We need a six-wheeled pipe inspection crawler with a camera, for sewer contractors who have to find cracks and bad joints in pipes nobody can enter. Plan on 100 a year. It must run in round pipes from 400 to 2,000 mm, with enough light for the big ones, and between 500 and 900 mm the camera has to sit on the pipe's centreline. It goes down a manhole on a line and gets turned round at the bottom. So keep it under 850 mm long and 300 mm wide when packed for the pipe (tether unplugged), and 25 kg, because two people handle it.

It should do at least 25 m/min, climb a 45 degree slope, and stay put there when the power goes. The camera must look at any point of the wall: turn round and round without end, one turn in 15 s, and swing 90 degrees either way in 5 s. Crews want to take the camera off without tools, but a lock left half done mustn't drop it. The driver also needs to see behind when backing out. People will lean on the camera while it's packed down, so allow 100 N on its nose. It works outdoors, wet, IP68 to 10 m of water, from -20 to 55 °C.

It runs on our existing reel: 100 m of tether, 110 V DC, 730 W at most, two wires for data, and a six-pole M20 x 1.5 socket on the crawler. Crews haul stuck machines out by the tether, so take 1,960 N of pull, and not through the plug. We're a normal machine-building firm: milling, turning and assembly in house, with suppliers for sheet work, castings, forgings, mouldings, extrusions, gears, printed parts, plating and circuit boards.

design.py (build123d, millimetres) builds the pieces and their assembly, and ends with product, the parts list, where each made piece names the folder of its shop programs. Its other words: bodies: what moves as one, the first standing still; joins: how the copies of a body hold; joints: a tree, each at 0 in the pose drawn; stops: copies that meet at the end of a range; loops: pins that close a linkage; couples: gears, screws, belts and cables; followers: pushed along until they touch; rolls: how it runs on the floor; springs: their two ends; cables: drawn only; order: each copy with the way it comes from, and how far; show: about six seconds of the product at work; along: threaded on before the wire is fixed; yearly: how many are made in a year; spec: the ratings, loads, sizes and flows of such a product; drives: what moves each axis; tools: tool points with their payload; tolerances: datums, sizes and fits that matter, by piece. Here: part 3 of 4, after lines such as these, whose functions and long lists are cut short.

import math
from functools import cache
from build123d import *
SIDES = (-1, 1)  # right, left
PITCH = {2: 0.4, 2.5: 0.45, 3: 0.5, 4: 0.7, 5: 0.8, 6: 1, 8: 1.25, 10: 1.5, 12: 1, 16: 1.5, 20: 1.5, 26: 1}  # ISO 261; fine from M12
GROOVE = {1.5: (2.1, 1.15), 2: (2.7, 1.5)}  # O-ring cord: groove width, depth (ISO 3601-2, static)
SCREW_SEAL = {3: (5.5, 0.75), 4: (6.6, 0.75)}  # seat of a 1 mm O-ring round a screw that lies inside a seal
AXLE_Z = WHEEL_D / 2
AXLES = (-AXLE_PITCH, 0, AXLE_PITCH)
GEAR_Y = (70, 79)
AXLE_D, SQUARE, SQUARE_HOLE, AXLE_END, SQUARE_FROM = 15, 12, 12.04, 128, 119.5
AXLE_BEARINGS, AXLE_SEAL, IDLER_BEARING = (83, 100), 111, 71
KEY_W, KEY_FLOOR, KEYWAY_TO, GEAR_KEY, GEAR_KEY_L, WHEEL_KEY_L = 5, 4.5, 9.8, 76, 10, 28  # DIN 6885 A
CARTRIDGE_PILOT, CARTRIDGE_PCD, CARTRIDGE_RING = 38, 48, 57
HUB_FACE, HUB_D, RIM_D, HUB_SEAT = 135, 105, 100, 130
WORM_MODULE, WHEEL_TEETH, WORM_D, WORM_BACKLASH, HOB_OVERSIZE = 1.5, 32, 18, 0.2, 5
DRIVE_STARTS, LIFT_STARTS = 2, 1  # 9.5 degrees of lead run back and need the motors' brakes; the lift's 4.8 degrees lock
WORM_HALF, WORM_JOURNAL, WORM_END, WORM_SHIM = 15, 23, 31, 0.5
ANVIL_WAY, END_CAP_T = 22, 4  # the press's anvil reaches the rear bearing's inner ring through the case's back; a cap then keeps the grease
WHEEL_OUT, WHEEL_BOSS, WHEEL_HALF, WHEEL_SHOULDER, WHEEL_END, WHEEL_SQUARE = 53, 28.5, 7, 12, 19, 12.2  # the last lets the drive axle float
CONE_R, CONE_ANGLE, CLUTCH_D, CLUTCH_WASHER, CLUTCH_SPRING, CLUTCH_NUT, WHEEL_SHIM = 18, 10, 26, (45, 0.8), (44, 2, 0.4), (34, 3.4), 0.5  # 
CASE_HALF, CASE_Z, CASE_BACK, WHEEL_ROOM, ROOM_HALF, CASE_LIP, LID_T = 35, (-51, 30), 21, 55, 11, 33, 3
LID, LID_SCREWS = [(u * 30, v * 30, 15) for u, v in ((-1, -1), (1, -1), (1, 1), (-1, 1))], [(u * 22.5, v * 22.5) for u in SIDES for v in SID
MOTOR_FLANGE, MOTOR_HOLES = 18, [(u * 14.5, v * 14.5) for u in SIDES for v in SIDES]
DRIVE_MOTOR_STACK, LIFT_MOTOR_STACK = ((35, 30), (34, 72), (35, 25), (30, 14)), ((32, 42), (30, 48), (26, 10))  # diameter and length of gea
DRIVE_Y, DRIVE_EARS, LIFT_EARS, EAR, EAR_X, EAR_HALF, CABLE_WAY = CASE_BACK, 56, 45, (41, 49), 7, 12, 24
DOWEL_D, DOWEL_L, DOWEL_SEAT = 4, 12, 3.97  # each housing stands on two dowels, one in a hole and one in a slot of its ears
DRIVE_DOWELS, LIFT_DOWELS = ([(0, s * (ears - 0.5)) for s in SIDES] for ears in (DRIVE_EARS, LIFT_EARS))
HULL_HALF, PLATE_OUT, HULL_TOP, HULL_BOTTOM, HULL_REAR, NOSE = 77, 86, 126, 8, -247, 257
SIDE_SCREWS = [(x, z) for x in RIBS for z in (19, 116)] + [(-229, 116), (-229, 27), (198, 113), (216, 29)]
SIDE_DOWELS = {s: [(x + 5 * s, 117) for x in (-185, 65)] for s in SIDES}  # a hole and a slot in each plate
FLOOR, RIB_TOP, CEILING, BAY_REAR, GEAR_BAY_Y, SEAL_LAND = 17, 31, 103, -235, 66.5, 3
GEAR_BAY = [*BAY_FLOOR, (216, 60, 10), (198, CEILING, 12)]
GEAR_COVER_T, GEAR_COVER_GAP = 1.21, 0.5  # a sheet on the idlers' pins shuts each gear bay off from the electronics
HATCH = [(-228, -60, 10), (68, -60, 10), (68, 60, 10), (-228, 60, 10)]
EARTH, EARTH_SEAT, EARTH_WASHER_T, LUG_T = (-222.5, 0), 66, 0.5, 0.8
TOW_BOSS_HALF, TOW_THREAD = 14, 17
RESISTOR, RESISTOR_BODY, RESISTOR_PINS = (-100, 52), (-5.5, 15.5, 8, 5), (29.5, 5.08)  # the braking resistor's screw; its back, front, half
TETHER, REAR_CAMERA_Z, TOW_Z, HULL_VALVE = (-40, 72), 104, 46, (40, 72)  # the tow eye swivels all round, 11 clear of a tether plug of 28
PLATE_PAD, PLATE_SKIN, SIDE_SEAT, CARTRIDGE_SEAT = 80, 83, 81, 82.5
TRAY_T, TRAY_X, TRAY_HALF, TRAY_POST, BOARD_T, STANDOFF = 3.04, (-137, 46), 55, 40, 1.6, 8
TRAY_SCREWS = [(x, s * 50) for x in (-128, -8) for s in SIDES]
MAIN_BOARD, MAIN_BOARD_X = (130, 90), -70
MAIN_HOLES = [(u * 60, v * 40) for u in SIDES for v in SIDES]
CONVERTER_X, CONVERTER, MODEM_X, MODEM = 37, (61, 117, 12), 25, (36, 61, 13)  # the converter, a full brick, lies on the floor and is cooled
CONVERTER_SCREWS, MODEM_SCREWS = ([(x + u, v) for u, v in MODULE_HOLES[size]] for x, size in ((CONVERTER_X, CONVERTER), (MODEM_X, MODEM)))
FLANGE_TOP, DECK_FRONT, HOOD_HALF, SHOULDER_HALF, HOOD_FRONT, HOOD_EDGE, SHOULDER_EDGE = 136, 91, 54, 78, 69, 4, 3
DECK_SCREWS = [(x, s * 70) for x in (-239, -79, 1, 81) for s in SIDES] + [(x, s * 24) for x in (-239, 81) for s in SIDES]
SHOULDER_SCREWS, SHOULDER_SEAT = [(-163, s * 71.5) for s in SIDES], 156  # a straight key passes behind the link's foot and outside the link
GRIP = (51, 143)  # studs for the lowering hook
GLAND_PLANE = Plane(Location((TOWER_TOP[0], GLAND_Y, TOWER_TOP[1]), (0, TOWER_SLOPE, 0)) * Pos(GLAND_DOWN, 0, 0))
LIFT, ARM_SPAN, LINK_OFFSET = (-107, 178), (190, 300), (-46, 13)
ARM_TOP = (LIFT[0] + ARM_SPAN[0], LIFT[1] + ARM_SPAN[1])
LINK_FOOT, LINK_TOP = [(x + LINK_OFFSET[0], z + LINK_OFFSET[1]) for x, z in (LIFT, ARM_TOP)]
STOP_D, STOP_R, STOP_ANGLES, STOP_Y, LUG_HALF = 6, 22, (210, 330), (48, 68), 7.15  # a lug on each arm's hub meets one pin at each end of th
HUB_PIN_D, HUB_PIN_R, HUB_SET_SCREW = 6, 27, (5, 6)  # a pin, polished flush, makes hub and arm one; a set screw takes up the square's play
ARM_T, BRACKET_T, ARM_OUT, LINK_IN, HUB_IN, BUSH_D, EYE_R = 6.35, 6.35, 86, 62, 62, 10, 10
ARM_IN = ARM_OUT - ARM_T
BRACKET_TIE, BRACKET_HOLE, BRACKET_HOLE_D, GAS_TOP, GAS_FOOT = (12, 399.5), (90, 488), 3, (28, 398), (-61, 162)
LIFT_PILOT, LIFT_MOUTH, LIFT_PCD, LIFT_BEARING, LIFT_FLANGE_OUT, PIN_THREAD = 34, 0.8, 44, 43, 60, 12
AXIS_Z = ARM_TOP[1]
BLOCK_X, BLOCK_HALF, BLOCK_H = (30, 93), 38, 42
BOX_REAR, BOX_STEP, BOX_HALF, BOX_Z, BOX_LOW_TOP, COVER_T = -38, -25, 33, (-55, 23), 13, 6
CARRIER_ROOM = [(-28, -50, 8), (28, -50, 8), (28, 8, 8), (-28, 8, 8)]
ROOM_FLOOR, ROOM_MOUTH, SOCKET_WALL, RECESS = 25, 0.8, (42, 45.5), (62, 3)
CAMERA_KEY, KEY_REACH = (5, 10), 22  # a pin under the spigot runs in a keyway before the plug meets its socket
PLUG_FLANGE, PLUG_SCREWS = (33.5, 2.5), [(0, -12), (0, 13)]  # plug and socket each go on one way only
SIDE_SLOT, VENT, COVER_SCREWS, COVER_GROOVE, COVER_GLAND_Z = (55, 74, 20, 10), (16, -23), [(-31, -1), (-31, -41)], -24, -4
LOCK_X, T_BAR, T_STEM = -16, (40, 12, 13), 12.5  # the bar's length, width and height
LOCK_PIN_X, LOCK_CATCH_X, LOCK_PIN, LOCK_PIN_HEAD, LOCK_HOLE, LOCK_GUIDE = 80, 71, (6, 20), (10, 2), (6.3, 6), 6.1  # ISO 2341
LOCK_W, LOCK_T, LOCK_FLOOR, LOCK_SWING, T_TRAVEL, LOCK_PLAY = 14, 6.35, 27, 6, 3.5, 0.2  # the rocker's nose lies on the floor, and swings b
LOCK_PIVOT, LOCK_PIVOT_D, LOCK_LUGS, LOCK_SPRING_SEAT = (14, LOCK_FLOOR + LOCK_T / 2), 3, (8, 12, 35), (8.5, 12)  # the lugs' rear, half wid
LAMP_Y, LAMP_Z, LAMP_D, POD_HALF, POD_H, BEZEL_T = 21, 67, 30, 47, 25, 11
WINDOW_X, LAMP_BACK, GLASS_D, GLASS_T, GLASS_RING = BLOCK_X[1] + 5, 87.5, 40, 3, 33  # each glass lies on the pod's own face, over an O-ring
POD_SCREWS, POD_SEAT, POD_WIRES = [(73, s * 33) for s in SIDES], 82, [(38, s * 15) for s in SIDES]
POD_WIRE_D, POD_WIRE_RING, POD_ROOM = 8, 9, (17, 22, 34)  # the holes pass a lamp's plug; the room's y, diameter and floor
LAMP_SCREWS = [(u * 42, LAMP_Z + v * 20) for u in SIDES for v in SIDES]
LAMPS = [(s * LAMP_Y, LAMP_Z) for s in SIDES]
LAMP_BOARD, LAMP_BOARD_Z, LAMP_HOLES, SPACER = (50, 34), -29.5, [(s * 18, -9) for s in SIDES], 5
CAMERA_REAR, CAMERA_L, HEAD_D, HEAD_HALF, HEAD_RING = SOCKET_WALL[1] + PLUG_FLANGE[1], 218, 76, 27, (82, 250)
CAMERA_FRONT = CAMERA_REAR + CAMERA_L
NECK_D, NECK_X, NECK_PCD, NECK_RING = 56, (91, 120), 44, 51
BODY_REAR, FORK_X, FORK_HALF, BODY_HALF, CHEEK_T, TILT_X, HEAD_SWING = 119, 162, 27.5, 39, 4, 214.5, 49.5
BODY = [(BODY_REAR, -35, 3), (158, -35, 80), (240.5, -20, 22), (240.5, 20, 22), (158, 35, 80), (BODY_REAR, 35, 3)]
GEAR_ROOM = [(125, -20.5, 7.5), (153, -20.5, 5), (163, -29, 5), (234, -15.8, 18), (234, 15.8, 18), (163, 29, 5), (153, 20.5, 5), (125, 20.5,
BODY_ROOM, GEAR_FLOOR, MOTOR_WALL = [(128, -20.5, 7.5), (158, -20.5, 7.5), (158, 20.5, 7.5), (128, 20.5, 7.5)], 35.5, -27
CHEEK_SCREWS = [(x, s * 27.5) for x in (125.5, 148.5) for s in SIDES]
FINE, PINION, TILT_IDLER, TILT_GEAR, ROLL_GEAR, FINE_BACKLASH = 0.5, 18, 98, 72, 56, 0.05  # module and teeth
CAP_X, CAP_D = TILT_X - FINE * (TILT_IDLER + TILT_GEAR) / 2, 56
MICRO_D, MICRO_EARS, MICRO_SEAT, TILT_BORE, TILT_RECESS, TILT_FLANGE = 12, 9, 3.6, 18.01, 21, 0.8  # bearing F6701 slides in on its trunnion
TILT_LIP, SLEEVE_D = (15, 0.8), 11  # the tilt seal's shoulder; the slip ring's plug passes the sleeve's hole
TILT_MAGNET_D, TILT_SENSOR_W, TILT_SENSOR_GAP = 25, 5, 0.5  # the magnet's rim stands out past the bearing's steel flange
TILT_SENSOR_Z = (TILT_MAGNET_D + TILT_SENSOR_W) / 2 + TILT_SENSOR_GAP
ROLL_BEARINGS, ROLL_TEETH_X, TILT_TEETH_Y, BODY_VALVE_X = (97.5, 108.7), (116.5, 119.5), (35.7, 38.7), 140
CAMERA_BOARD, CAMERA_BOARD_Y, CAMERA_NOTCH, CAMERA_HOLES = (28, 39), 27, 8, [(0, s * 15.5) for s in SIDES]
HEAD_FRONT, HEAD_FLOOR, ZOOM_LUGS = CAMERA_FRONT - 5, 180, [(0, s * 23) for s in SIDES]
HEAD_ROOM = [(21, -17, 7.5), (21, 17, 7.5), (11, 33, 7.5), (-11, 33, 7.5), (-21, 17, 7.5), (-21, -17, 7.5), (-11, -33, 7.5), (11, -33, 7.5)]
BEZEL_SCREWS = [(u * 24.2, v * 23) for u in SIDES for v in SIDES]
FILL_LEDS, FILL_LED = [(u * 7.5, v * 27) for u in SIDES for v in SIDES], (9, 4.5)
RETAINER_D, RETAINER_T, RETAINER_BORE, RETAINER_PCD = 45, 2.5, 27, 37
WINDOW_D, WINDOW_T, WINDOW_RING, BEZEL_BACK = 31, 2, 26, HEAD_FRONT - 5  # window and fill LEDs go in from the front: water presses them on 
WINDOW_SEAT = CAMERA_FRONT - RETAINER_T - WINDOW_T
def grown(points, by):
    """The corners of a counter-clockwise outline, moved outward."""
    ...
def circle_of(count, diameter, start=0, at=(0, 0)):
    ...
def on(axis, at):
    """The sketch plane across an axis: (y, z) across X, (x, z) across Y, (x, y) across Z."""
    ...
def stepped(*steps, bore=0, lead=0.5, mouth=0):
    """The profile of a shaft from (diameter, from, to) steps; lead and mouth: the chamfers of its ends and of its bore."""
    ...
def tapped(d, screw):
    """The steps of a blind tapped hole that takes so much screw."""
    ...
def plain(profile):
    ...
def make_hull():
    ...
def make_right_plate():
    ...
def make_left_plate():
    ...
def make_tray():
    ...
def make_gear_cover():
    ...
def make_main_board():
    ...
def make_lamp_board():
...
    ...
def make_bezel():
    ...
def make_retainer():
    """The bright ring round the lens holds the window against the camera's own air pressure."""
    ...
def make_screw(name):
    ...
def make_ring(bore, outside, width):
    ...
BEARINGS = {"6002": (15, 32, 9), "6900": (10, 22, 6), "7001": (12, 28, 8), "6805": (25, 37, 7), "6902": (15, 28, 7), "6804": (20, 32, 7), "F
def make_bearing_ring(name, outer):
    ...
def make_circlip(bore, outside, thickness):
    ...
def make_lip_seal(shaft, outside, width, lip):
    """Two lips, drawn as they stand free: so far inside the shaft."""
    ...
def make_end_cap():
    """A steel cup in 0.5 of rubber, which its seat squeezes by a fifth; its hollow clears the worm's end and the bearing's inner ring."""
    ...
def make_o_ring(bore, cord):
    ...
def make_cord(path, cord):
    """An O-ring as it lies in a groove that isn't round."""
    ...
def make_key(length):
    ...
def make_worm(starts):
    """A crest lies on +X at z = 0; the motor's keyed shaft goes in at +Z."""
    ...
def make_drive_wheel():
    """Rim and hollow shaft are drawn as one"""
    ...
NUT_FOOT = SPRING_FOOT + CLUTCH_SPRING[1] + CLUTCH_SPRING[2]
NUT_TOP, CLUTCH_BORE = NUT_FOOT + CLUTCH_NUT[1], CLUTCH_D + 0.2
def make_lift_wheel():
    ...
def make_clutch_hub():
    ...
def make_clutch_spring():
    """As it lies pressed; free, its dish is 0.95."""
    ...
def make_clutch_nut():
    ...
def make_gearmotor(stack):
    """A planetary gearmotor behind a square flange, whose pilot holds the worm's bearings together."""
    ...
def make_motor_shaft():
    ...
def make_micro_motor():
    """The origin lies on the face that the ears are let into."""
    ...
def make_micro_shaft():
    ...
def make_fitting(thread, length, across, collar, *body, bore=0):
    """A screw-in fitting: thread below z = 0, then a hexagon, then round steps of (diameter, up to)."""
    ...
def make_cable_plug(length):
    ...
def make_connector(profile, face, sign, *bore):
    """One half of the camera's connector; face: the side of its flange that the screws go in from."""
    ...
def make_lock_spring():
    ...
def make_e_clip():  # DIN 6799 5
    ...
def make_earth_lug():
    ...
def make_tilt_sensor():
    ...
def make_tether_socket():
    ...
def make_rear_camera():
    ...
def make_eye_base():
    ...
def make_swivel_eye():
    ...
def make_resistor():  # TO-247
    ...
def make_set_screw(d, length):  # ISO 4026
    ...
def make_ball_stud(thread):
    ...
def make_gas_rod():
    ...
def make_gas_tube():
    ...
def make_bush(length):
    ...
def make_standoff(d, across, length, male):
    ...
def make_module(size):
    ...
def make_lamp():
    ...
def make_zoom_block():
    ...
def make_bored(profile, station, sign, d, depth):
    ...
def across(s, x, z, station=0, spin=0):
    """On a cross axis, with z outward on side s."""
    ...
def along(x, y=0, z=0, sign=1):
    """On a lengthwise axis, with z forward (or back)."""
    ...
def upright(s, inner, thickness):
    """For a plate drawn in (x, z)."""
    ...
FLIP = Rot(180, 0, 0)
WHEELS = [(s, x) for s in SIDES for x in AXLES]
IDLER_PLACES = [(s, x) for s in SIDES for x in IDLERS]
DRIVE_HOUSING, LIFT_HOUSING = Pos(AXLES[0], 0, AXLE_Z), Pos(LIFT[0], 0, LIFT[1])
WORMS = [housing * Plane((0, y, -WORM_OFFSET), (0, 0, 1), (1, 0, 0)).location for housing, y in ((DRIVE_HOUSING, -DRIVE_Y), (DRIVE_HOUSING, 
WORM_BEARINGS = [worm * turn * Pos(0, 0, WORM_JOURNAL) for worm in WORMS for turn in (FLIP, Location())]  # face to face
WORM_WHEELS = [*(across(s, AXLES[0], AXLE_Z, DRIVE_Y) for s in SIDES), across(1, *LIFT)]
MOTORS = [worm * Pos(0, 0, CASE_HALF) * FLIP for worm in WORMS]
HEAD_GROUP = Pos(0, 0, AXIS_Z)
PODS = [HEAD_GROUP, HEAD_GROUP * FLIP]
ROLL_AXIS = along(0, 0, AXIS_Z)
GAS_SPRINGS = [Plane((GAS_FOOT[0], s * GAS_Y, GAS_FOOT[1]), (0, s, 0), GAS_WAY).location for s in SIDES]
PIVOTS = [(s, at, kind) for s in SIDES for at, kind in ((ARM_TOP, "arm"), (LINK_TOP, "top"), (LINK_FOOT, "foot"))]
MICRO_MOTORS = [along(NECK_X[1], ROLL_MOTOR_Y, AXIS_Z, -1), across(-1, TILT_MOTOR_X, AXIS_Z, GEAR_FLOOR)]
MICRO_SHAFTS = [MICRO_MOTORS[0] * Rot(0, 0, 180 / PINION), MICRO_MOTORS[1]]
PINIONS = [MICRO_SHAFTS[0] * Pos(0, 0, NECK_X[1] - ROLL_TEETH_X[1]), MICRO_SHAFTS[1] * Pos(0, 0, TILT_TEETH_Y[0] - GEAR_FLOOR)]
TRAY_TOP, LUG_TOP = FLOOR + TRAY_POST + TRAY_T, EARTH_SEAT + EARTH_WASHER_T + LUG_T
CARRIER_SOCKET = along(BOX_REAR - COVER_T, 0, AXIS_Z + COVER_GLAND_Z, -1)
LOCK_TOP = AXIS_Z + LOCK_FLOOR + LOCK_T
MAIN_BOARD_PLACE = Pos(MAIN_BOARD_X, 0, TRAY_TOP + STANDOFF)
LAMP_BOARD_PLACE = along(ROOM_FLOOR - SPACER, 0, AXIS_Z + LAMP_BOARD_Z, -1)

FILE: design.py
CAMERA_BOARD_PLACE = across(-1, CAMERA_BOARD_X, AXIS_Z, -CAMERA_BOARD_Y - BOARD_T)
TOW_PLACE, RESISTOR_PLACE = along(HULL_REAR, 0, TOW_Z, -1), Pos(*RESISTOR, FLOOR)
SIDE_CORD, DECK_CORD, BODY_CORD, HEAD_CORD = grown(GEAR_BAY, SEAL_LAND), grown(HATCH, SEAL_LAND + 0.5), grown(GEAR_ROOM, 2.5), grown(HEAD_ROOM, 2.5)
SUNK = {cord: depth / 2 for cord, (_, depth) in GROOVE.items()}

SCREWS = {"Side screw": "ISO4762 M5x12", "Cartridge screw": "ISO7380 M4x10", "Wheel screw": "ISO4762 M6x12", "Tray screw": "ISO7380 M3x8", "Board screw": "ISO7380 M3x6",
          "Module screw": "ISO4762 M3x16", "Motor screw": "ISO4762 M3x10", "Lid screw": "ISO10642 M3x8", "Housing screw": "ISO4762 M4x16", "Deck screw": "ISO7380 M5x20",
          "Shoulder screw": "ISO7380 M5x40", "Flange screw": "ISO10642 M4x12", "Arm screw": "ISO7380 M6x12", "Pivot screw": "ISO7380 M5x8", "Bracket screw": "ISO7380 M4x20",
          "Earth screw": "ISO7380 M4x8", "Connector screw": "ISO10642 M3x8", "Retainer screw": "ISO10642 M3x6",
          "Cover screw": "ISO10642 M3x10", "Pod screw": "ISO4762 M5x50", "Lamp screw": "ISO4762 M3x12", "Neck screw": "ISO4762 M3x30", "Micro motor screw": "ISO4762 M2x6",
          "Cheek screw": "ISO10642 M4x10", "Bezel screw": "ISO4762 M3x8", "Zoom screw": "ISO7380 M3x6", "Camera board screw": "ISO4762 M2.5x6", "Lamp board screw": "ISO4762 M3x5",
          "Gear cover screw": "ISO7380 M3x6", "Resistor screw": "ISO4762 M3x10"}

if __name__ == "__main__":
    screw = {name: make_screw(size) for name, size in SCREWS.items()}
    inner, outer = ({name: make_bearing_ring(name, kind) for name in BEARINGS} for kind in (False, True))
    cartridge, axle, drive_axle, axle_gear, idler, idler_pin = make_cartridge(), make_axle(), make_drive_axle(), make_axle_gear(), make_idler(), make_idler_pin()
    drive_worm, drive_wheel, housing_lid, motor_shaft, hub, tyre = make_worm(DRIVE_STARTS), make_drive_wheel(), make_housing_lid(), make_motor_shaft(), make_hub(), make_tyre()
    drive_motor, end_cap, side_cord, dowel = make_gearmotor(DRIVE_MOTOR_STACK), make_end_cap(), make_cord(SIDE_CORD, 2), plain(stepped((DOWEL_D, 0, DOWEL_L), lead=0.4))
    gear_cover, hub_pin, set_screw = make_gear_cover(), plain(stepped((HUB_PIN_D, 0, ARM_OUT - HUB_IN), lead=0.6)), make_set_screw(*HUB_SET_SCREW)
    lift_flange, arm_hub, main_arm, rear_link, bracket, grip = make_lift_flange(), make_arm_hub(), make_main_arm(), make_rear_link(), make_spring_bracket(), make_grip_stud()
    arm_pin, top_pin, foot_pin, arm_bush, link_bush = make_arm_pin(), make_link_top_pin(), make_link_foot_pin(), make_bush(12), make_bush(7)

    gas_rod, gas_tube, deck_stud, bracket_stud = make_gas_rod(), make_gas_tube(), make_ball_stud(9), make_ball_stud(6)
    link_stop, stop_pin, v_ring, bulkhead = make_link_stop(), plain(stepped((STOP_D, 0, STOP_Y[1] - STOP_Y[0]))), plain(V_RING), make_fitting(16, 8, 23, 4, (20, 12))
    lamp_bezel, lamp, valve = make_lamp_bezel(), make_lamp(), make_fitting(6, 8, 10, 6, (7, 11), (8.5, 22))
    cheek, side_cap, body_cord, micro_motor, pinion = make_cheek(), make_side_cap(), make_cord(BODY_CORD, 1.5), make_micro_motor(), make_pinion()
    micro_shaft, fill_led = make_micro_shaft(), plain(stepped((FILL_LED[0], -FILL_LED[1], 0), lead=0.4))
    tray_post = make_standoff(3, 5.5, TRAY_POST, 4)
    standoff, lamp_standoff, long_standoff = make_standoff(3, 5.5, STANDOFF, 3), make_standoff(3, 5, SPACER, 5), make_standoff(2.5, 5, CAMERA_POST, 6)
    assembly = Compound(children=[
        Location() * make_hull(),  # Hull-1
        Location() * make_right_plate(),  # Right side plate-1
        Location() * make_left_plate(),  # Left side plate-1
        *[on("Y", s * (HULL_HALF - SUNK[2])).location * side_cord for s in SIDES],  # Side O-ring
        *[across(s, x, z, HULL_HALF - 6.5) * dowel for s in SIDES for x, z in SIDE_DOWELS[s]],  # Side dowel
        *[across(s, x, z, SIDE_SEAT) * screw["Side screw"] for s in SIDES for x, z in SIDE_SCREWS],  # Side screw
        *[across(s, x, AXLE_Z) * cartridge for s, x in WHEELS],  # Axle cartridge
        *[across(s, x, AXLE_Z, PLATE_OUT - SUNK[2]) * make_o_ring(CARTRIDGE_RING, 2) for s, x in WHEELS],  # Cartridge O-ring
        *[across(s, x, AXLE_Z) * Pos(u, v, CARTRIDGE_SEAT) * FLIP * screw["Cartridge screw"] for s, x in WHEELS for u, v in circle_of(4, CARTRIDGE_PCD, 45)],  # Cartridge screw
        *[across(s, x, AXLE_Z, y) * inner["6002"] for s, x in WHEELS for y in AXLE_BEARINGS],  # Axle bearing inner ring
        *[across(s, x, AXLE_Z, y) * outer["6002"] for s, x in WHEELS for y in AXLE_BEARINGS],  # Axle bearing outer ring
        *[across(s, x, AXLE_Z, AXLE_BEARINGS[0] - 1.2) * make_circlip(28, 33.7, 1.2) for s, x in WHEELS],  # Cartridge circlip
        *[across(s, x, AXLE_Z, AXLE_SEAL) * make_ring(AXLE_D, 26, 7) for s, x in WHEELS],  # Axle seal
        *[across(s, AXLES[0], AXLE_Z) * drive_axle for s in SIDES],  # Drive axle
        *[across(s, x, AXLE_Z) * axle for s in SIDES for x in AXLES[1:]],  # Axle
        *[across(s, x, AXLE_Z) * axle_gear for s, x in WHEELS],  # Axle gear
        *[across(s, x, AXLE_Z, GEAR_KEY) * make_key(GEAR_KEY_L) for s, x in WHEELS],  # Gear key
        *[across(s, x, AXLE_Z, GEAR_Y[0] - 1) * make_circlip(14.3, 19.5, 1) for s, x in WHEELS],  # Axle circlip
        *[across(s, x, AXLE_Z) * idler for s, x in IDLER_PLACES],  # Idler gear
        *[across(s, x, AXLE_Z) * idler_pin for s, x in IDLER_PLACES],  # Idler pin
        *[across(s, x, AXLE_Z, IDLER_BEARING) * inner["6900"] for s, x in IDLER_PLACES],  # Idler bearing inner ring
        *[across(s, x, AXLE_Z, IDLER_BEARING) * outer["6900"] for s, x in IDLER_PLACES],  # Idler bearing outer ring
        *[upright(s, GEAR_BAY_Y - GEAR_COVER_T, GEAR_COVER_T) * gear_cover for s in SIDES],  # Gear cover
        *[across(s, x, AXLE_Z, GEAR_BAY_Y - GEAR_COVER_T) * FLIP * screw["Gear cover screw"] for s, x in IDLER_PLACES],  # Gear cover screw
        *[across(s, x, AXLE_Z, 0, -90 if x else 90) * hub for s, x in WHEELS],  # Wheel hub
        *[across(s, x, AXLE_Z) * tyre for s, x in WHEELS],  # Tyre
        *[across(s, x, AXLE_Z) * v_ring for s, x in WHEELS],  # V-ring
        *[across(s, x, AXLE_Z, HUB_SEAT) * screw["Wheel screw"] for s, x in WHEELS],  # Wheel screw
        *[place * drive_wheel for place in WORM_WHEELS[:2]],  # Drive worm wheel
        *[place * Pos(0, 0, z) * inner["6805"] for place in WORM_WHEELS[:2] for z in (-WHEEL_END, WHEEL_SHOULDER)],  # Worm wheel bearing inner ring
        *[place * Pos(0, 0, z) * outer["6805"] for place in WORM_WHEELS[:2] for z in (-WHEEL_END, WHEEL_SHOULDER)],  # Worm wheel bearing outer ring
        WORM_WHEELS[2] * make_lift_wheel(),  # Lift worm wheel-1
        WORM_WHEELS[2] * make_clutch_hub(),  # Lift clutch hub-1
        WORM_WHEELS[2] * Pos(0, 0, WHEEL_HALF) * make_ring(CLUTCH_BORE, *CLUTCH_WASHER),  # Lift clutch washer-1
        WORM_WHEELS[2] * make_clutch_spring(),  # Lift clutch spring-1
        WORM_WHEELS[2] * make_clutch_nut(),  # Lift clutch nut-1
        *[WORM_WHEELS[2] * Pos(0, 0, z) * make_ring(AXLE_D + 0.1, 21, WHEEL_SHIM) for z in (-WHEEL_STOP, WHEEL_END)],  # Lift wheel shim
        WORM_WHEELS[2] * make_key(WHEEL_KEY_L),  # Worm wheel key-1
        *[WORM_WHEELS[2] * Pos(0, 0, z) * make_ring(25, 37.2, 5) for z in (-WHEEL_END, WHEEL_END - 5)],  # Grease seal
        DRIVE_HOUSING * make_drive_housing(),  # Drive worm housing-1
        LIFT_HOUSING * make_lift_housing(),  # Lift worm housing-1
        *[place * housing_lid for place in WORM_WHEELS],  # Housing lid
        *[place * Pos(u, v, LID_TOP) * screw["Lid screw"] for place in WORM_WHEELS for u, v in LID_SCREWS],  # Lid screw
        *[place * Pos(u * EAR_X, s * ears, EAR[1]) * screw["Housing screw"] for place, ears in ((DRIVE_HOUSING, DRIVE_EARS), (LIFT_HOUSING * FLIP, LIFT_EARS)) for u in SIDES for s in SIDES],  # Housing screw
        *[place * Pos(x, y, EAR[0] - DOWEL_L / 2) * dowel for place, dowels in ((DRIVE_HOUSING, DRIVE_DOWELS), (LIFT_HOUSING * FLIP, LIFT_DOWELS)) for x, y in dowels],  # Housing dowel
        *[place * drive_worm for place in WORMS[:2]],  # Drive worm
        WORMS[2] * make_worm(LIFT_STARTS),  # Lift worm-1
        *[place * inner["7001"] for place in WORM_BEARINGS],  # Worm bearing inner ring
        *[place * outer["7001"] for place in WORM_BEARINGS],  # Worm bearing outer ring
        *[place * Pos(0, 0, WORM_END) * make_ring(22, 27.9, WORM_SHIM) for place in WORMS],  # Worm shim
        *[place * FLIP * Pos(0, 0, CASE_HALF - END_CAP_T) * end_cap for place in WORMS],  # Worm end cap
        *[place * drive_motor for place in MOTORS[:2]],  # Drive gearmotor
        *[place * motor_shaft for place in MOTORS[:2]],  # Drive gearmotor shaft
        MOTORS[2] * make_gearmotor(LIFT_MOTOR_STACK),  # Lift gearmotor-1
        MOTORS[2] * motor_shaft,  # Lift gearmotor shaft-1
        *[place * Pos(u, v, -4) * FLIP * screw["Motor screw"] for place in MOTORS for u, v in MOTOR_HOLES],  # Motor screw
        *[Pos(x, y, FLOOR) * tray_post for x, y in TRAY_SCREWS],  # Tray standoff
        Pos(0, 0, FLOOR + TRAY_POST) * make_tray(),  # Electronics tray-1
        *[Pos(x, y, TRAY_TOP) * screw["Tray screw"] for x, y in TRAY_SCREWS],  # Tray screw
        *[Pos(MAIN_BOARD_X + x, y, TRAY_TOP) * standoff for x, y in MAIN_HOLES],  # Board standoff
        MAIN_BOARD_PLACE * make_main_board(),  # Main board-1
        *[MAIN_BOARD_PLACE * Pos(x, y, BOARD_T) * screw["Board screw"] for x, y in MAIN_HOLES],  # Board screw
        Pos(CONVERTER_X, 0, FLOOR) * make_module(CONVERTER),  # Power converter-1
        Pos(MODEM_X, 0, TRAY_TOP) * make_module(MODEM),  # Video and data link-1
        *[Pos(x, y, z) * screw["Module screw"] for places, z in ((CONVERTER_SCREWS, FLOOR + CONVERTER[2]), (MODEM_SCREWS, TRAY_TOP + MODEM[2])) for x, y in places],  # Module screw
        RESISTOR_PLACE * make_resistor(),  # Braking resistor-1
        RESISTOR_PLACE * Pos(0, 0, RESISTOR_BODY[3]) * make_ring(3.2, 9, 0.8),  # Resistor washer-1
        RESISTOR_PLACE * Pos(0, 0, RESISTOR_BODY[3] + 0.8) * screw["Resistor screw"],  # Resistor screw-1
        Pos(*EARTH, EARTH_SEAT) * make_ring(4.3, 8, EARTH_WASHER_T),  # Earth washer-1
        Pos(*EARTH, LUG_TOP - LUG_T) * make_earth_lug(),  # Earth lug-1
        Pos(*EARTH, LUG_TOP) * screw["Earth screw"],  # Earth screw-1
        along(HULL_REAR, *TETHER, -1) * make_tether_socket(),  # Tether socket-1
        along(HULL_REAR, 0, REAR_CAMERA_Z, -1) * make_rear_camera(),  # Rear camera-1
        TOW_PLACE * make_eye_base(),  # Tow eye base-1
        TOW_PLACE * make_swivel_eye(),  # Tow eye-1
        *[place * valve for place in (along(HULL_REAR, *HULL_VALVE, -1), Pos(BODY_VALVE_X, 0, AXIS_Z + BODY[0][1]) * FLIP)],  # Fill valve
        Location() * make_deck(),  # Deck-1
        Pos(0, 0, HULL_TOP - SUNK[2]) * make_cord(DECK_CORD, 2),  # Deck O-ring-1
        *[Pos(x, y, FLANGE_TOP) * screw["Deck screw"] for x, y in DECK_SCREWS],  # Deck screw
        *[Pos(x, y, SHOULDER_SEAT) * screw["Shoulder screw"] for x, y in SHOULDER_SCREWS],  # Shoulder screw
        *[across(s, *GRIP, HOOD_HALF, 55) * grip for s in SIDES],  # Lowering stud
        *[place * bulkhead for place in (GLAND_PLANE.location, CARRIER_SOCKET)],  # Bulkhead socket
        GLAND_PLANE.location * make_cable_plug(26),  # Deck plug-1
        across(1, *LIFT) * make_lift_shaft(),  # Lift shaft-1
        *[across(1, *LIFT, z) * make_circlip(14.3, 21.5, 1) for z in (-WHEEL_STOP - 1, LIFT_BEARING + 7)],  # Lift circlip
        *[across(s, *LIFT, 0, 180 * (s > 0)) * lift_flange for s in SIDES],  # Lift flange
        *[across(s, LIFT[0] + u, LIFT[1] + v, STOP_Y[0]) * stop_pin for s in SIDES for u, v in STOP_PINS],  # Lift stop pin
        *[across(s, *LIFT, LIFT_BEARING - 1.2) * make_circlip(22, 29.4, 1.2) for s in SIDES],  # Flange circlip
        *[across(s, *LIFT, 49) * make_o_ring(31.5, 1.5) for s in SIDES],  # Flange O-ring
        *[across(s, *LIFT) * Pos(u, v, LIFT_FLANGE_OUT) * screw["Flange screw"] for s in SIDES for u, v in circle_of(6, LIFT_PCD)],  # Flange screw
        *[across(s, *LIFT, LIFT_BEARING) * inner["6902"] for s in SIDES],  # Lift bearing inner ring
        *[across(s, *LIFT, LIFT_BEARING) * outer["6902"] for s in SIDES],  # Lift bearing outer ring
        *[across(s, *LIFT, LIFT_SEAL) * make_ring(AXLE_D, 26, 7) for s in SIDES],  # Lift seal
        across(-1, *LIFT, FLANGE_IN) * make_ring(19.2, 27.95, 10),  # Lift potentiometer-1
        across(-1, *LIFT, FLANGE_IN) * make_ring(AXLE_D - 0.04, 19, 10),  # Lift potentiometer rotor-1
        *[LIFT_HOUSING * upright(s, HUB_IN, HUB_T) * arm_hub for s in SIDES],  # Arm hub
        *[across(s, *ARM_PIN, HUB_IN) * hub_pin for s in SIDES],  # Arm hub pin
        *[along(LIFT[0] + SQUARE / 2 - 0.02 + HUB_SET_SCREW[1], s * (HUB_IN + HUB_T / 2), LIFT[1]) * set_screw for s in SIDES],  # Arm hub set screw
        *[upright(s, ARM_IN, ARM_T) * main_arm for s in SIDES],  # Main arm
        *[across(s, *LIFT, ARM_OUT) * make_ring(6.4, 18, 1.6) for s in SIDES],  # Arm washer
        *[across(s, *LIFT, ARM_OUT + 1.6) * screw["Arm screw"] for s in SIDES],  # Arm screw
        *[upright(s, ARM_OUT, BRACKET_T) * bracket for s in SIDES],  # Spring bracket
        *[across(s, *BRACKET_TIE, ARM_OUT + BRACKET_T) * screw["Bracket screw"] for s in SIDES],  # Bracket screw
        *[across(s, *BRACKET_TIE) * link_stop for s in SIDES],  # Link stop
        *[upright(s, LINK_IN, ARM_T) * rear_link for s in SIDES],  # Rear link
        *[across(s, *ARM_TOP) * arm_pin for s in SIDES],  # Arm pivot pin
        *[across(s, *LINK_TOP) * top_pin for s in SIDES],  # Link top pin
        *[across(s, *LINK_FOOT) * foot_pin for s in SIDES],  # Link foot pin
        *[across(s, *ARM_TOP, ARM_IN) * arm_bush for s in SIDES],  # Arm bush
        *[across(s, *at, LINK_IN) * link_bush for s in SIDES for at in (LINK_TOP, LINK_FOOT)],  # Link bush
        *[across(s, *at, pin_end(kind)) * make_ring(5.3, 15, 1.2) for s, at, kind in PIVOTS],  # Pivot washer
        *[across(s, *at, pin_end(kind) + 1.2) * screw["Pivot screw"] for s, at, kind in PIVOTS],  # Pivot screw
        *[across(s, *GAS_FOOT, HOOD_HALF) * deck_stud for s in SIDES],  # Deck ball stud
        *[across(s, *GAS_TOP, ARM_OUT) * FLIP * bracket_stud for s in SIDES],  # Bracket ball stud
        *[place * gas_rod for place in GAS_SPRINGS],  # Gas spring rod
        *[place * gas_tube for place in GAS_SPRINGS],  # Gas spring tube
        HEAD_GROUP * make_carrier(),  # Camera carrier-1
        HEAD_GROUP * make_carrier_cover(),  # Carrier cover-1
        along(COVER_GROOVE, 0, AXIS_Z) * make_cord(grown(CARRIER_ROOM, -0.6), 1.5),  # Cover O-ring-1
        *[across(s, x, AXIS_Z + z, BOX_HALF) * screw["Cover screw"] for s in SIDES for x, z in COVER_SCREWS],  # Cover screw
        CARRIER_SOCKET * make_cable_plug(42),  # Carrier plug-1
        across(-1, VENT[0], AXIS_Z + VENT[1], BOX_HALF) * make_fitting(10, 5, 13, 2, (12, 3)),  # Carrier fill valve-1
        *[LAMP_BOARD_PLACE * Pos(x, y, -SPACER) * lamp_standoff for x, y in LAMP_HOLES],  # Lamp board standoff
        LAMP_BOARD_PLACE * make_lamp_board(),  # Lamp driver board-1
        *[LAMP_BOARD_PLACE * Pos(x, y, BOARD_T) * screw["Lamp board screw"] for x, y in LAMP_HOLES],  # Lamp board screw
        ROLL_AXIS * make_connector(stepped((11.8, SOCKET_WALL[1] - 8, SOCKET_WALL[1]), (PLUG_FLANGE[0], SOCKET_WALL[1], CAMERA_REAR), (12, CAMERA_REAR, CAMERA_REAR + 8)), CAMERA_REAR, -1),  # Camera socket-1
        *[along(x, y, AXIS_Z + z, sign) * screw["Connector screw"] for x, sign in ((CAMERA_REAR, 1), (SPIGOT_END - PLUG_FLANGE[1], -1)) for y, z in PLUG_SCREWS],  # Connector screw
        Pos(0, 0, LOCK_TOP - LOCK_T) * make_lock_bar(),  # Lock bar-1
        HEAD_GROUP * across(1, *LOCK_PIVOT, -LOCK_LUGS[1]) * plain(stepped((LOCK_PIVOT_D, 0, 2 * LOCK_LUGS[1]), lead=0.3)),  # Lock pivot pin-1
        Pos(LOCK_PIN_X, 0, LOCK_TOP) * plain(stepped((LOCK_PIN[0], -LOCK_PIN[1], 0), (LOCK_PIN_HEAD[0], 0, LOCK_PIN_HEAD[1]), lead=0.6)),  # Lock pin-1
        Pos(LOCK_PIN_X, 0, LOCK_TOP + LOCK_PIN_HEAD[1]) * make_lock_spring(),  # Lock spring-1
        Location((LOCK_X, 0, LOCK_TOP), (0, 0, 90)) * make_t_screw(),  # T-screw-1
        Pos(LOCK_X, 0, LOCK_TOP + T_CLIP - 0.72) * make_e_clip(),  # T-screw clip-1
        PODS[0] * make_upper_pod(),  # Upper lamp pod-1
        PODS[1] * make_lower_pod(),  # Lower lamp pod-1
        *[pod * Pos(x, y, POD_SEAT) * screw["Pod screw"] for pod in PODS for x, y in POD_SCREWS],  # Pod screw
        *[pod * Pos(x, y, BLOCK_H - SUNK[1.5]) * make_o_ring(POD_WIRE_RING, 1.5) for pod in PODS for x, y in POD_WIRES],  # Pod wire O-ring
        *[pod * along(LAMP_BACK, y, z) * lamp for pod in PODS for y, z in LAMPS],  # LED lamp
        *[pod * along(WINDOW_X, y, z) * make_ring(0, GLASS_D, GLASS_T) for pod in PODS for y, z in LAMPS],  # Lamp window
        *[pod * along(WINDOW_X - SUNK[2], y, z) * make_o_ring(GLASS_RING, 2) for pod in PODS for y, z in LAMPS],  # Window O-ring
        *[pod * lamp_bezel for pod in PODS],  # Lamp bezel
        *[pod * along(BLOCK_X[1] + BEZEL_T - 4, y, z) * screw["Lamp screw"] for pod in PODS for y, z in LAMP_SCREWS],  # Lamp screw
        ROLL_AXIS * make_spindle(),  # Roll spindle-1
        along(SPIGOT_GROOVE, 0, AXIS_Z) * make_o_ring(SPIGOT_RING, 2),  # Spigot O-ring-1
        Pos(LOCK_PIN_X, 0, AXIS_Z - KEY_REACH) * plain(stepped((CAMERA_KEY[0], 0, CAMERA_KEY[1]))),  # Camera key pin-1
        ROLL_AXIS * make_connector(CAMERA_PLUG, SPIGOT_END - PLUG_FLANGE[1], 1, 12.1, 8),  # Camera plug-1
        ROLL_AXIS * make_bored(stepped((12.5, SPINDLE_END - 20, SPINDLE_END - 0.5)), SPINDLE_END, -1, 5.1, 10),  # Slip ring-1
        along(SPINDLE_END - 9.9, 0, AXIS_Z) * make_ring(0, 5, 16),  # Slip ring rotor-1
        along(SPINDLE_END + 1, 0, AXIS_Z) * make_ring(5, SLEEVE_D, 5),  # Slip ring sleeve-1
        ROLL_AXIS * make_roll_gear(),  # Roll gear-1
        along(ROLL_TEETH_X[1], 0, AXIS_Z) * make_circlip(19, 24, 1.2),  # Spindle circlip-1
        *[along(x, 0, AXIS_Z) * inner["6804"] for x in ROLL_BEARINGS],  # Roll bearing inner ring
        *[along(x, 0, AXIS_Z) * outer["6804"] for x in ROLL_BEARINGS],  # Roll bearing outer ring
        *[along(x, 0, AXIS_Z) * make_circlip(28, 33.7, 1.2) for x in NECK_CLIPS],  # Neck circlip
        along(ROLL_SEAL[1] - 5, 0, AXIS_Z) * make_lip_seal(24, ROLL_SEAL[0], 5, 0.7),  # Roll seal-1
        ROLL_AXIS * make_neck(),  # Camera neck-1
        along(NECK_X[1] + SUNK[1.5], 0, AXIS_Z) * make_o_ring(NECK_RING, 1.5),  # Neck O-ring-1
        *[along(NECK_X[1] - SCREW_SEAL[3][1] / 2, y, AXIS_Z + z) * make_o_ring(3, 1) for y, z in NECK_SCREWS],  # Neck screw O-ring
        *[along(NECK_SEAT, y, AXIS_Z + z, -1) * screw["Neck screw"] for y, z in NECK_SCREWS],  # Neck screw
        HEAD_GROUP * make_camera_body(),  # Camera body-1
        *[place * micro_motor for place in MICRO_MOTORS],  # Camera gearmotor
        *[place * micro_shaft for place in MICRO_SHAFTS],  # Camera gearmotor shaft
        *[place * Pos(0, s * MICRO_EARS, 1.5 - MICRO_SEAT) * screw["Micro motor screw"] for place in MICRO_MOTORS for s in SIDES],  # Micro motor screw
        *[place * pinion for place in PINIONS],  # Pinion
        *[across(1, CAMERA_BOARD_X + x, AXIS_Z + y, MOTOR_WALL) * long_standoff for x, y in CAMERA_HOLES],  # Camera board standoff
        CAMERA_BOARD_PLACE * make_camera_board(),  # Camera board-1
        *[CAMERA_BOARD_PLACE * Pos(x, y, 0) * FLIP * screw["Camera board screw"] for x, y in CAMERA_HOLES],  # Camera board screw
        across(-1, CAP_X, AXIS_Z, 0, 180 / TILT_IDLER) * make_tilt_idler(),  # Tilt idler gear-1
        across(-1, TILT_X, AXIS_Z) * make_gear_trunnion(),  # Gear trunnion-1
        across(1, TILT_X, AXIS_Z) * make_wire_trunnion(),  # Wire trunnion-1
        across(1, TILT_X, AXIS_Z, GEAR_FLOOR + 0.3) * make_ring(13.65, TILT_MAGNET_D, 1),  # Tilt magnet-1
        across(1, TILT_X, AXIS_Z + TILT_SENSOR_Z, GEAR_FLOOR) * make_tilt_sensor(),  # Tilt sensor-1
        *[across(s, TILT_X, AXIS_Z, GEAR_FLOOR - 4) * inner["F6701"] for s in SIDES],  # Tilt bearing inner ring
        *[across(s, TILT_X, AXIS_Z, GEAR_FLOOR - 4) * outer["F6701"] for s in SIDES],  # Tilt bearing outer ring
        *[across(s, TILT_X, AXIS_Z, FORK_HALF + TILT_LIP[1]) * make_lip_seal(12, 18.2, 3, 0.4) for s in SIDES],  # Tilt seal
        *[across(s, 0, AXIS_Z, BODY_HALF - SUNK[1.5]) * body_cord for s in SIDES],  # Cheek O-ring
        *[across(s, 0, AXIS_Z) * cheek for s in SIDES],  # Camera cheek
        *[across(s, CAP_X, AXIS_Z, CAP_SEAT - SUNK[1.5]) * make_o_ring(CAP_RING, 1.5) for s in SIDES],  # Cap O-ring
        *[across(s, CAP_X, AXIS_Z, BODY_HALF + SCREW_SEAL[4][1] / 2) * make_o_ring(4, 1) for s in SIDES],  # Cap screw O-ring
        *[across(s, CAP_X, AXIS_Z, 0, -7 * s) * side_cap for s in SIDES],  # Side cap
        *[across(s, x, AXIS_Z + z, CHEEK_OUT) * screw["Cheek screw"] for s in SIDES for x, z in CHEEK_SCREWS + [(CAP_X, 0)]],  # Cheek screw
        HEAD_GROUP * make_head(),  # Camera head-1
        along(HEAD_FLOOR, 0, AXIS_Z) * make_zoom_block(),  # Zoom camera block-1
        *[along(HEAD_FLOOR + 2, y, AXIS_Z + z) * screw["Zoom screw"] for y, z in ZOOM_LUGS],  # Zoom screw
        along(HEAD_FRONT - SUNK[1.5], 0, AXIS_Z) * make_cord(HEAD_CORD, 1.5),  # Head O-ring-1
        HEAD_GROUP * make_bezel(),  # Camera bezel-1
        along(WINDOW_SEAT - SUNK[1.5], 0, AXIS_Z) * make_o_ring(WINDOW_RING, 1.5),  # Camera window O-ring-1
        along(WINDOW_SEAT, 0, AXIS_Z) * make_ring(0, WINDOW_D, WINDOW_T),  # Camera window-1
        along(CAMERA_FRONT - RETAINER_T, 0, AXIS_Z) * make_retainer(),  # Window retainer-1
        *[along(CAMERA_FRONT, y, AXIS_Z + z) * screw["Retainer screw"] for y, z in circle_of(4, RETAINER_PCD, 45)],  # Retainer screw
        *[along(CAMERA_FRONT, y, AXIS_Z + z) * fill_led for y, z in FILL_LEDS],  # Fill LED
        *[along(CAMERA_FRONT - 3, y, AXIS_Z + z) * screw["Bezel screw"] for y, z in BEZEL_SCREWS],  # Bezel screw
    ])


# ---------------------------------------------------------------- the product

def c(piece, *numbers):
    """Names of copies."""
    return [f"{piece}-{n}" for n in numbers]


def nth(piece, k, count):
    """The copies of the k-th set (from 1) of so many."""
    return c(piece, *range((k - 1) * count + 1, k * count + 1))


def made(folder, material, finish, **more):
    return {"folder": folder, "material": material, "finish": finish, **more}

def bought(name, finish, grams=None, material=None, threads=None, **more):
    return {"bought": name, "finish": finish, **{k: v for k, v in (("grams", grams), ("material", material), ("threads", threads)) if v}, **more}


def thread(d, start, end, male=True):
    start, end = ([0, 0, p] if isinstance(p, (int, float)) else list(p) for p in (start, end))
    return {"male": male, "d": d, "pitch": PITCH[d], "from": start, "to": end}


def side_threads(face, points, lift=0, d=8):
    return [thread(d, (x, s * face, z - lift), (x, s * (face - tapped(d, PIN_THREAD)[0][1]), z - lift), False) for s in SIDES for x, z in points]


def put(copies, side=None, travel=None, **more):
    return {"put": [copies] if isinstance(copies, str) else copies, **({"from": list(side), "travel": travel} if side else {}), **more}


def group(name, *steps):
    return {"group": name, "steps": list(steps)}


def bearing(name, k):
    return [f"{name} bearing inner ring-{k}", f"{name} bearing outer ring-{k}"]


def hinge(name, base, moves, at, axis, **more):
    return {"name": name, "type": "hinge", "on": base, "moves": moves, "at": list(at), "axis": list(axis), **more}


AL, STAINLESS, SHEET, GEAR_STEEL, BRASS = "aluminium 6061-T6", "stainless steel 303", "stainless steel 304", "alloy steel 42CrMo4", "brass C360"
GOLD, SILVER, BRIGHT, RUBBER = "#d5bf90 anodised", "#d2d4da anodised", "stainless steel", "black rubber"
DRIVE_MOTOR = "DC motor 24 V 90 W with sealed planetary gearhead, spring-applied brake, encoder and suppression capacitors; output 1120 rpm, 0.68 N m, brake 1 N m"
WORM_SET = "of a catalogue worm set, centre distance 33, module 1.5,"
LIFT_WHEEL = f"throated CuSn12 wheel {WORM_SET} {WHEEL_TEETH // LIFT_STARTS}:1, on a steel hub with cone slip clutch, set to 45 N m and locked"
TOW_EYE = f"swivel lifting eye M10 x {TOW_THREAD}, 300 kg in every direction, stainless, high-strength thread lock"
LIFT_MOTOR = "DC motor 24 V 20 W with planetary gearhead, encoder and suppression capacitors; output 47 rpm, 2.4 N m"
MICRO_MOTOR = "DC motor 12 mm 12 V 1.5 W with planetary gearhead, overload slip clutch, encoder and suppression capacitors; output 14 rpm, 0.3 N m"
GAS_SPRING = "gas spring 8/18, 120 N, 260 long, 50 stroke, with two DIN 71802 angle ball joints M6"
POTENTIOMETER, SLIP_RING, LIP_SEAL = "hollow-shaft potentiometer 10 kohm, 15 bore", "slip ring capsule 12.5 mm, 12 ways, 2 A", "pressure shaft seal 15 x 26 x 7 NBR, two opposed sprung lips with grease between, 3 bar each way"
cord = lambda size: bought(f"O-ring {size} NBR 70", RUBBER, material="rubber NBR")
circlip = lambda name: bought(f"circlip {name}", "blackened steel", material="spring steel", flexible=True)

pieces = {
    "Hull": made("hull", AL, GOLD), "Right side plate": made("right_plate", AL, GOLD), "Left side plate": made("left_plate", AL, GOLD),
    "Deck": made("deck", AL, GOLD, threads=side_threads(HOOD_HALF, [LINK_FOOT, GRIP])),
    "Axle cartridge": made("cartridge", AL, GOLD), "Axle": made("axle", "stainless steel 420", BRIGHT), "Drive axle": made("drive_axle", "stainless steel 420", BRIGHT),
    # The spur gears' teeth are induction hardened to 50 HRC, good for 1100 MPa against 630 at the rated torque and 860 at the peak.
    # Each train gets 20 g of adhesive NLGI 2 gear grease before its cover goes on, and again at the yearly service.
    "Axle gear": made("axle_gear", GEAR_STEEL, "steel"), "Idler gear": made("idler", GEAR_STEEL, "steel"), "Idler pin": made("idler_pin", STAINLESS, BRIGHT),
    "Gear cover": made("gear_cover", "aluminium 5052-H32", "aluminium"),
    # Each worm housing is filled with 25 g of semi-fluid polyglycol gear grease, in which the worm dips; lids and motors go on with flange sealant.
    **{f"{name} worm": bought(f"hardened and ground worm {WORM_SET} {WHEEL_TEETH // starts}:1", "steel", material=GEAR_STEEL) for name, starts in (("Drive", DRIVE_STARTS), ("Lift", LIFT_STARTS))},
    "Drive worm wheel": bought(f"throated CuSn12 wheel on a hollow shaft {WORM_SET} {WHEEL_TEETH // DRIVE_STARTS}:1", "bronze", material="phosphor bronze"),
    "Lift worm wheel": bought(LIFT_WHEEL, "bronze", material="phosphor bronze"), "Lift clutch washer": bought(LIFT_WHEEL, "steel", material="bearing steel 100Cr6"),
    "Lift clutch hub": bought(LIFT_WHEEL, "steel", material=GEAR_STEEL, threads=[thread(CLUTCH_D, NUT_TOP, WHEEL_HALF)]), "Lift clutch spring": bought(LIFT_WHEEL, "blackened steel", material="spring steel"),
    "Lift clutch nut": bought(LIFT_WHEEL, "steel", material="steel C45", threads=[thread(CLUTCH_D, NUT_TOP, NUT_FOOT, False)]),
    "Lift wheel shim": bought("shim ring DIN 988 15 x 21, 0.5 or as the teeth's contact pattern asks", "steel", material="spring steel"),
    "Worm shim": bought("shim ring DIN 988 22 x 28, 0.5 or as the end float asks", "steel", material="spring steel"), "Housing lid": made("housing_lid", AL, "aluminium"),
    "Drive worm housing": made("drive_housing", AL, "aluminium"), "Lift worm housing": made("lift_housing", AL, "aluminium"),
    "Wheel hub": made("hub", AL, SILVER), "Tyre": made("tyre", "rubber NR", RUBBER), "Electronics tray": made("tray", "aluminium 5052-H32", "aluminium"),
    "Main board": made("main_board", "FR4", "green"), "Lamp driver board": made("lamp_board", "FR4", "green"), "Camera board": made("camera_board", "FR4", "green"),
    "Lowering stud": made("grip_stud", STAINLESS, BRIGHT, threads=[thread(8, -PIN_THREAD, -2)]),
    # Pins and studs are screwed in with thread lock.
    "Lift shaft": made("lift_shaft", STAINLESS, BRIGHT), "Lift flange": made("lift_flange", AL, GOLD), "Arm hub": made("arm_hub", "aluminium 7075-T6", SILVER), "Link stop": made("link_stop", STAINLESS, BRIGHT),
    "Main arm": made("main_arm", SHEET, "polished stainless steel"), "Rear link": made("rear_link", SHEET, "polished stainless steel"), "Spring bracket": made("spring_bracket", SHEET, "polished stainless steel"),
    **{name: made(folder, STAINLESS, BRIGHT, threads=[thread(PIN_SIZES[kind][0], PINS[kind][0] - PIN_THREAD, PINS[kind][0] - PIN_SIZES[kind][0] / 4)])
       for name, folder, kind in (("Arm pivot pin", "arm_pin", "arm"), ("Link top pin", "link_top_pin", "top"), ("Link foot pin", "link_foot_pin", "foot"))},
    "Camera carrier": made("carrier", AL, GOLD, threads=[*side_threads(BLOCK_HALF, [ARM_TOP], AXIS_Z, 10), *side_threads(BLOCK_HALF, [LINK_TOP], AXIS_Z)]),
    "Carrier cover": made("carrier_cover", AL, GOLD), "Lock bar": made("lock_bar", SHEET, BRIGHT, threads=[thread(6, (LOCK_X, 0, LOCK_T), (LOCK_X, 0, 0), False)]),
    "T-screw": made("t_screw", STAINLESS, BRIGHT, threads=[thread(6, T_TIP, -2)]),  # its thread is assembled with anti-seize paste
    "Upper lamp pod": made("upper_pod", AL, GOLD), "Lower lamp pod": made("lower_pod", AL, GOLD), "Lamp bezel": made("lamp_bezel", AL, GOLD),
    "Roll spindle": made("spindle", "aluminium 7075-T6", "#55565a anodised"), "Camera neck": made("neck", AL, "polished aluminium"), "Camera body": made("camera_body", AL, GOLD),
    "Camera cheek": made("cheek", AL, GOLD), "Side cap": made("side_cap", AL, GOLD),
    "Roll gear": made("roll_gear", BRASS, "brass"), "Pinion": made("pinion", STAINLESS, BRIGHT), "Tilt idler gear": made("tilt_idler", BRASS, "brass"),
    "Gear trunnion": made("gear_trunnion", STAINLESS, BRIGHT), "Wire trunnion": made("wire_trunnion", STAINLESS, BRIGHT),
    "Camera head": made("head", AL, GOLD), "Camera bezel": made("bezel", AL, "#3c3e44 anodised"), "Window retainer": made("retainer", STAINLESS, BRIGHT),
    **{name: bought(size + ", thread lock", BRIGHT, material=SHEET) for name, size in SCREWS.items()},
    **{f"{name} bearing {ring} ring": {"bought": f"BEARING {size}"} for ring in ("inner", "outer")
       for name, size in (("Axle", "6002"), ("Idler", "6900"), ("Worm wheel", "6805"), ("Lift", "6902"), ("Roll", "6804"))},  # all with two seals
    **{f"Worm bearing {ring} ring": bought("angular contact ball bearing 7001 B 12 x 28 x 8", "steel", grams) for ring, grams in (("inner", 7), ("outer", 16))},
    **{f"Tilt bearing {ring} ring": bought("flanged ball bearing F6701 12 x 18 x 4", "steel", grams) for ring, grams in (("inner", 1), ("outer", 2.4))},
    **{name: bought(f"ORING {size}", RUBBER, material="rubber NBR") for name, size in (("Cartridge O-ring", f"{CARTRIDGE_RING}x2"), ("Flange O-ring", "31.5x1.5"), ("Pod wire O-ring", f"{POD_WIRE_RING}x1.5"),
                                                                                       ("Window O-ring", f"{GLASS_RING}x2"), ("Camera window O-ring", f"{WINDOW_RING}x1.5"), ("Spigot O-ring", f"{SPIGOT_RING:g}x2"), ("Neck O-ring", f"{NECK_RING}x1.5"),
                                                                                       ("Cap O-ring", f"{CAP_RING}x1.5"), ("Cap screw O-ring", "4x1"), ("Neck screw O-ring", "3x1"))},
    "Side O-ring": cord("335 x 2"), "Deck O-ring": cord("262 x 2"), "Cover O-ring": cord("65 x 1.5"), "Cheek O-ring": cord("92 x 1.5"), "Head O-ring": cord("61 x 1.5"),
    "Axle seal": bought(LIP_SEAL, RUBBER, 5, "rubber NBR"), "Lift seal": bought(LIP_SEAL, RUBBER, 5, "rubber NBR"),
    "Roll seal": bought("rotary pressure seal 24 x 35 x 5 NBR, two opposed lips, 2 bar each way", RUBBER, 5, "rubber NBR"),
    "Tilt seal": bought("rotary X-section pressure seal 12 x 18 x 3 NBR, 2 bar each way", RUBBER, 1, "rubber NBR"),
    "V-ring": bought("V-ring VA-28 NBR", RUBBER, material="rubber NBR"), "Grease seal": bought("shaft seal 25 x 37 x 5 NBR", RUBBER, 5, "rubber NBR"),
    "Worm end cap": bought(f"sealing end cap EC {ANVIL_WAY} x {END_CAP_T} NBR, steel insert", RUBBER, 3, "rubber NBR"),
    "Slip ring sleeve": bought("slit rubber bush 5 x 11 x 5", RUBBER, material="silicone"),
    "Lift circlip": circlip("DIN 471 15 x 1"), "Flange circlip": circlip("DIN 472 28 x 1.2"), "T-screw clip": bought("DIN6799 5", BRIGHT, material="stainless spring steel 301"),
    "Lock spring": bought("compression spring 0.8 x 8, free length 25, 1.2 N/mm", BRIGHT, material="stainless spring steel 301", flexible=True),
    "Lift stop pin": bought(f"hardened dowel pin ISO 8734 C1 {STOP_D} x {STOP_Y[1] - STOP_Y[0]}", BRIGHT, material="stainless steel 420"), "Camera key pin": bought("ISO2338 {}x{}".format(*CAMERA_KEY), BRIGHT, material=SHEET),
    "Cartridge circlip": circlip("DIN 472 32 x 1.2"), "Axle circlip": circlip("DIN 471 15 x 1"), "Spindle circlip": bought("spiral retaining ring without lugs, for a DIN 471 20 x 1.2 groove, 24 outside", "blackened steel", material="spring steel"),
    "Neck circlip": bought("spiral retaining ring without lugs, for a DIN 472 32 x 1.2 groove, 28 inside", "blackened steel", material="spring steel", flexible=True),
    **{name: {"bought": f"ISO2338 {DOWEL_D}x{DOWEL_L}"} for name in ("Side dowel", "Housing dowel")},
    "Lock pin": bought("clevis pin ISO 2341 A {} x {}".format(*LOCK_PIN), BRIGHT, material="stainless steel 420"), "Lock pivot pin": bought(f"ISO2338 {LOCK_PIVOT_D}x{2 * LOCK_LUGS[1]}", BRIGHT, material=SHEET),
    "Arm hub pin": bought(f"ISO2338 {HUB_PIN_D}x{ARM_OUT - HUB_IN}", BRIGHT, material=SHEET), "Arm hub set screw": bought("ISO4026 M{}x{}, thread lock".format(*HUB_SET_SCREW), BRIGHT, material=SHEET),
    **{name: bought(f"parallel key DIN 6885 A 5 x 5 x {length}", "steel", material="steel C45") for name, length in (("Gear key", GEAR_KEY_L), ("Worm wheel key", WHEEL_KEY_L))},
    # Gearmotors come with their maker's mounting flange or ears, drawn as one with the housing
    "Drive gearmotor": bought(DRIVE_MOTOR, "black paint", 650), "Drive gearmotor shaft": bought(DRIVE_MOTOR, "steel", 7),
    "Lift gearmotor": bought(LIFT_MOTOR, "black paint", 380), "Lift gearmotor shaft": bought(LIFT_MOTOR, "steel", 7),
    "Camera gearmotor": bought(MICRO_MOTOR, "steel", 22), "Camera gearmotor shaft": bought(MICRO_MOTOR, "steel", 0.5),
    "Lift potentiometer": bought(POTENTIOMETER, "black plastic", 10), "Lift potentiometer rotor": bought(POTENTIOMETER, "white plastic", 8, "acetal (POM)"),
    "Slip ring": bought(SLIP_RING, "black plastic", 6), "Slip ring rotor": bought(SLIP_RING, "brass", 2),
    "Gas spring rod": bought(GAS_SPRING, "chrome", 60), "Gas spring tube": bought(GAS_SPRING, "black paint", 130),
    "Deck ball stud": bought(GAS_SPRING, BRIGHT, material=SHEET, threads=[thread(6, 0, -9)]),
    "Bracket ball stud": bought(GAS_SPRING, BRIGHT, material=SHEET, threads=[thread(6, 0, -6)]),
    "Arm bush": bought("flanged polymer bush 8 x 10 x 12", "dark grey plastic", material="PA6-GF30"), "Link bush": bought("flanged polymer bush 8 x 10 x 7", "dark grey plastic", material="PA6-GF30"),
    "Arm washer": bought("large washer ISO 7093 M6", BRIGHT, material=SHEET), "Pivot washer": bought("large washer ISO 7093 M5", BRIGHT, material=SHEET),
    "Board standoff": bought("hexagon standoff M3 x 8, male-female", "brass", threads=[thread(3, 0, -3), thread(3, STANDOFF, 1, False)]),
    "Tray standoff": bought(f"hexagon standoff M3 x {TRAY_POST}, male-female", "brass", threads=[thread(3, 0, -4), thread(3, TRAY_POST, TRAY_POST - 7, False)]),
    "Lamp board standoff": bought("hexagon standoff M3 x 5, male-female", "brass", threads=[thread(3, 0, -5), thread(3, SPACER, 0.5, False)]),
    "Camera board standoff": bought(f"hexagon standoff M2.5 x {CAMERA_POST}, male-female", "aluminium", threads=[thread(2.5, 0, -6), thread(2.5, CAMERA_POST, CAMERA_POST - 7, False)]),
    "Power converter": bought("isolated full-brick DC converter 66-160 V to 24 V 600 W, with fuse", "black plastic", 220), "Earth lug": bought("crimp ring terminal M4", "brass", material="brass C260"),
    "Braking resistor": bought("thick-film power resistor TO-247, 6.8 ohm, 100 W, insulated base, on heat-conducting paste, with sleeved lead", "black plastic", 4),
    "Resistor washer": bought("large washer ISO 7093 M3", BRIGHT, material=SHEET),
    "Earth washer": bought("serrated lock washer DIN 6798 A 4.3", BRIGHT, material="stainless spring steel 301"),
    "Video and data link": bought("two-wire video and data modem 12 V 3 W, RS-485", "aluminium", 70),
    "Tether socket": bought("tether socket M20 x 1.5, 6 poles, 250 V 10 A, earth first, keyed, potted, IP68, with O-ring", BRIGHT, 60, threads=[thread(20, 0, -16)]),
    "Rear camera": bought("rear camera with LED ring M20 x 1.5, 12 V 2 W, IP68, with O-ring", "black paint", 45, threads=[thread(20, 0, -22)]),
    "Tow eye": bought(TOW_EYE, BRIGHT, material=SHEET), "Tow eye base": bought(TOW_EYE, BRIGHT, material=SHEET, threads=[thread(10, 0, -TOW_THREAD)]),
    "Fill valve": bought("tyre-type fill valve M6 with cap and O-ring", "brass", 9, threads=[thread(6, 0, -8)]),
    "Bulkhead socket": bought("potted gas-tight socket M16 x 1.5, 8 poles, keyed, IP68, with O-ring and lead", "chrome", 28, threads=[thread(16, 0, -8), thread(20, 12, 4)]),
    "Deck plug": bought("cable plug with coupling nut, 8 poles, keyed, IP68, for 10 mm cable", "chrome", 30, threads=[thread(20, 5, 12, False)]),
    "Carrier plug": bought("long cable plug with coupling nut, 8 poles, keyed, IP68, for 10 mm cable", "chrome", 50, threads=[thread(20, 5, 12, False)]),
    "Carrier fill valve": bought("flush fill and test valve M10, IP68, with O-ring", "black plastic", 4, threads=[thread(10, 0, -5)]),
    "Camera socket": bought("potted flange socket, 12 poles, keyed, with O-ring", "chrome", 16), "Camera plug": bought("potted flange plug, 12 poles, keyed, with O-ring", "chrome", 18),
    "Tilt magnet": bought("ring magnet 25 x 13.6 x 1, N42SH, magnetised across", "chrome", 2.6), "Tilt sensor": bought("potted three-axis Hall angle sensor 133 mT, 3.3 V, I2C, with lead", "black plastic", 0.3),
    "LED lamp": bought("LED lamp module 6 x 1 W, 9 V 0.66 A, aluminium core, 35 degree optics", "#dfe6f2 plastic", 16),
    "Lamp window": bought(f"toughened glass disc {GLASS_D} x {GLASS_T}", "clear", material="glass"), "Camera window": bought("sapphire window 31 x 2", "clear", 6, "glass"),
    "Fill LED": bought("potted LED 1 W, 3 V 0.33 A, 120 degrees", "#e8eef6 plastic", 1),
    "Zoom camera block": bought("zoom camera block 10x optical, 1/4 inch CCD, 530 lines, 12 V 3 W", "black plastic", 110),
}

SIDE_NAME, AXLE_NAME = {-1: "right", 1: "left"}, ("rear", "middle", "front")
X, Y, Z, BACK, DOWN = (1, 0, 0), (0, 1, 0), (0, 0, 1), (-1, 0, 0), (0, 0, -1)
bodies, joints, joins, couples, loops, order, wheel_steps = {"hull": ["Hull-1"]}, [], [], [], [], [], []
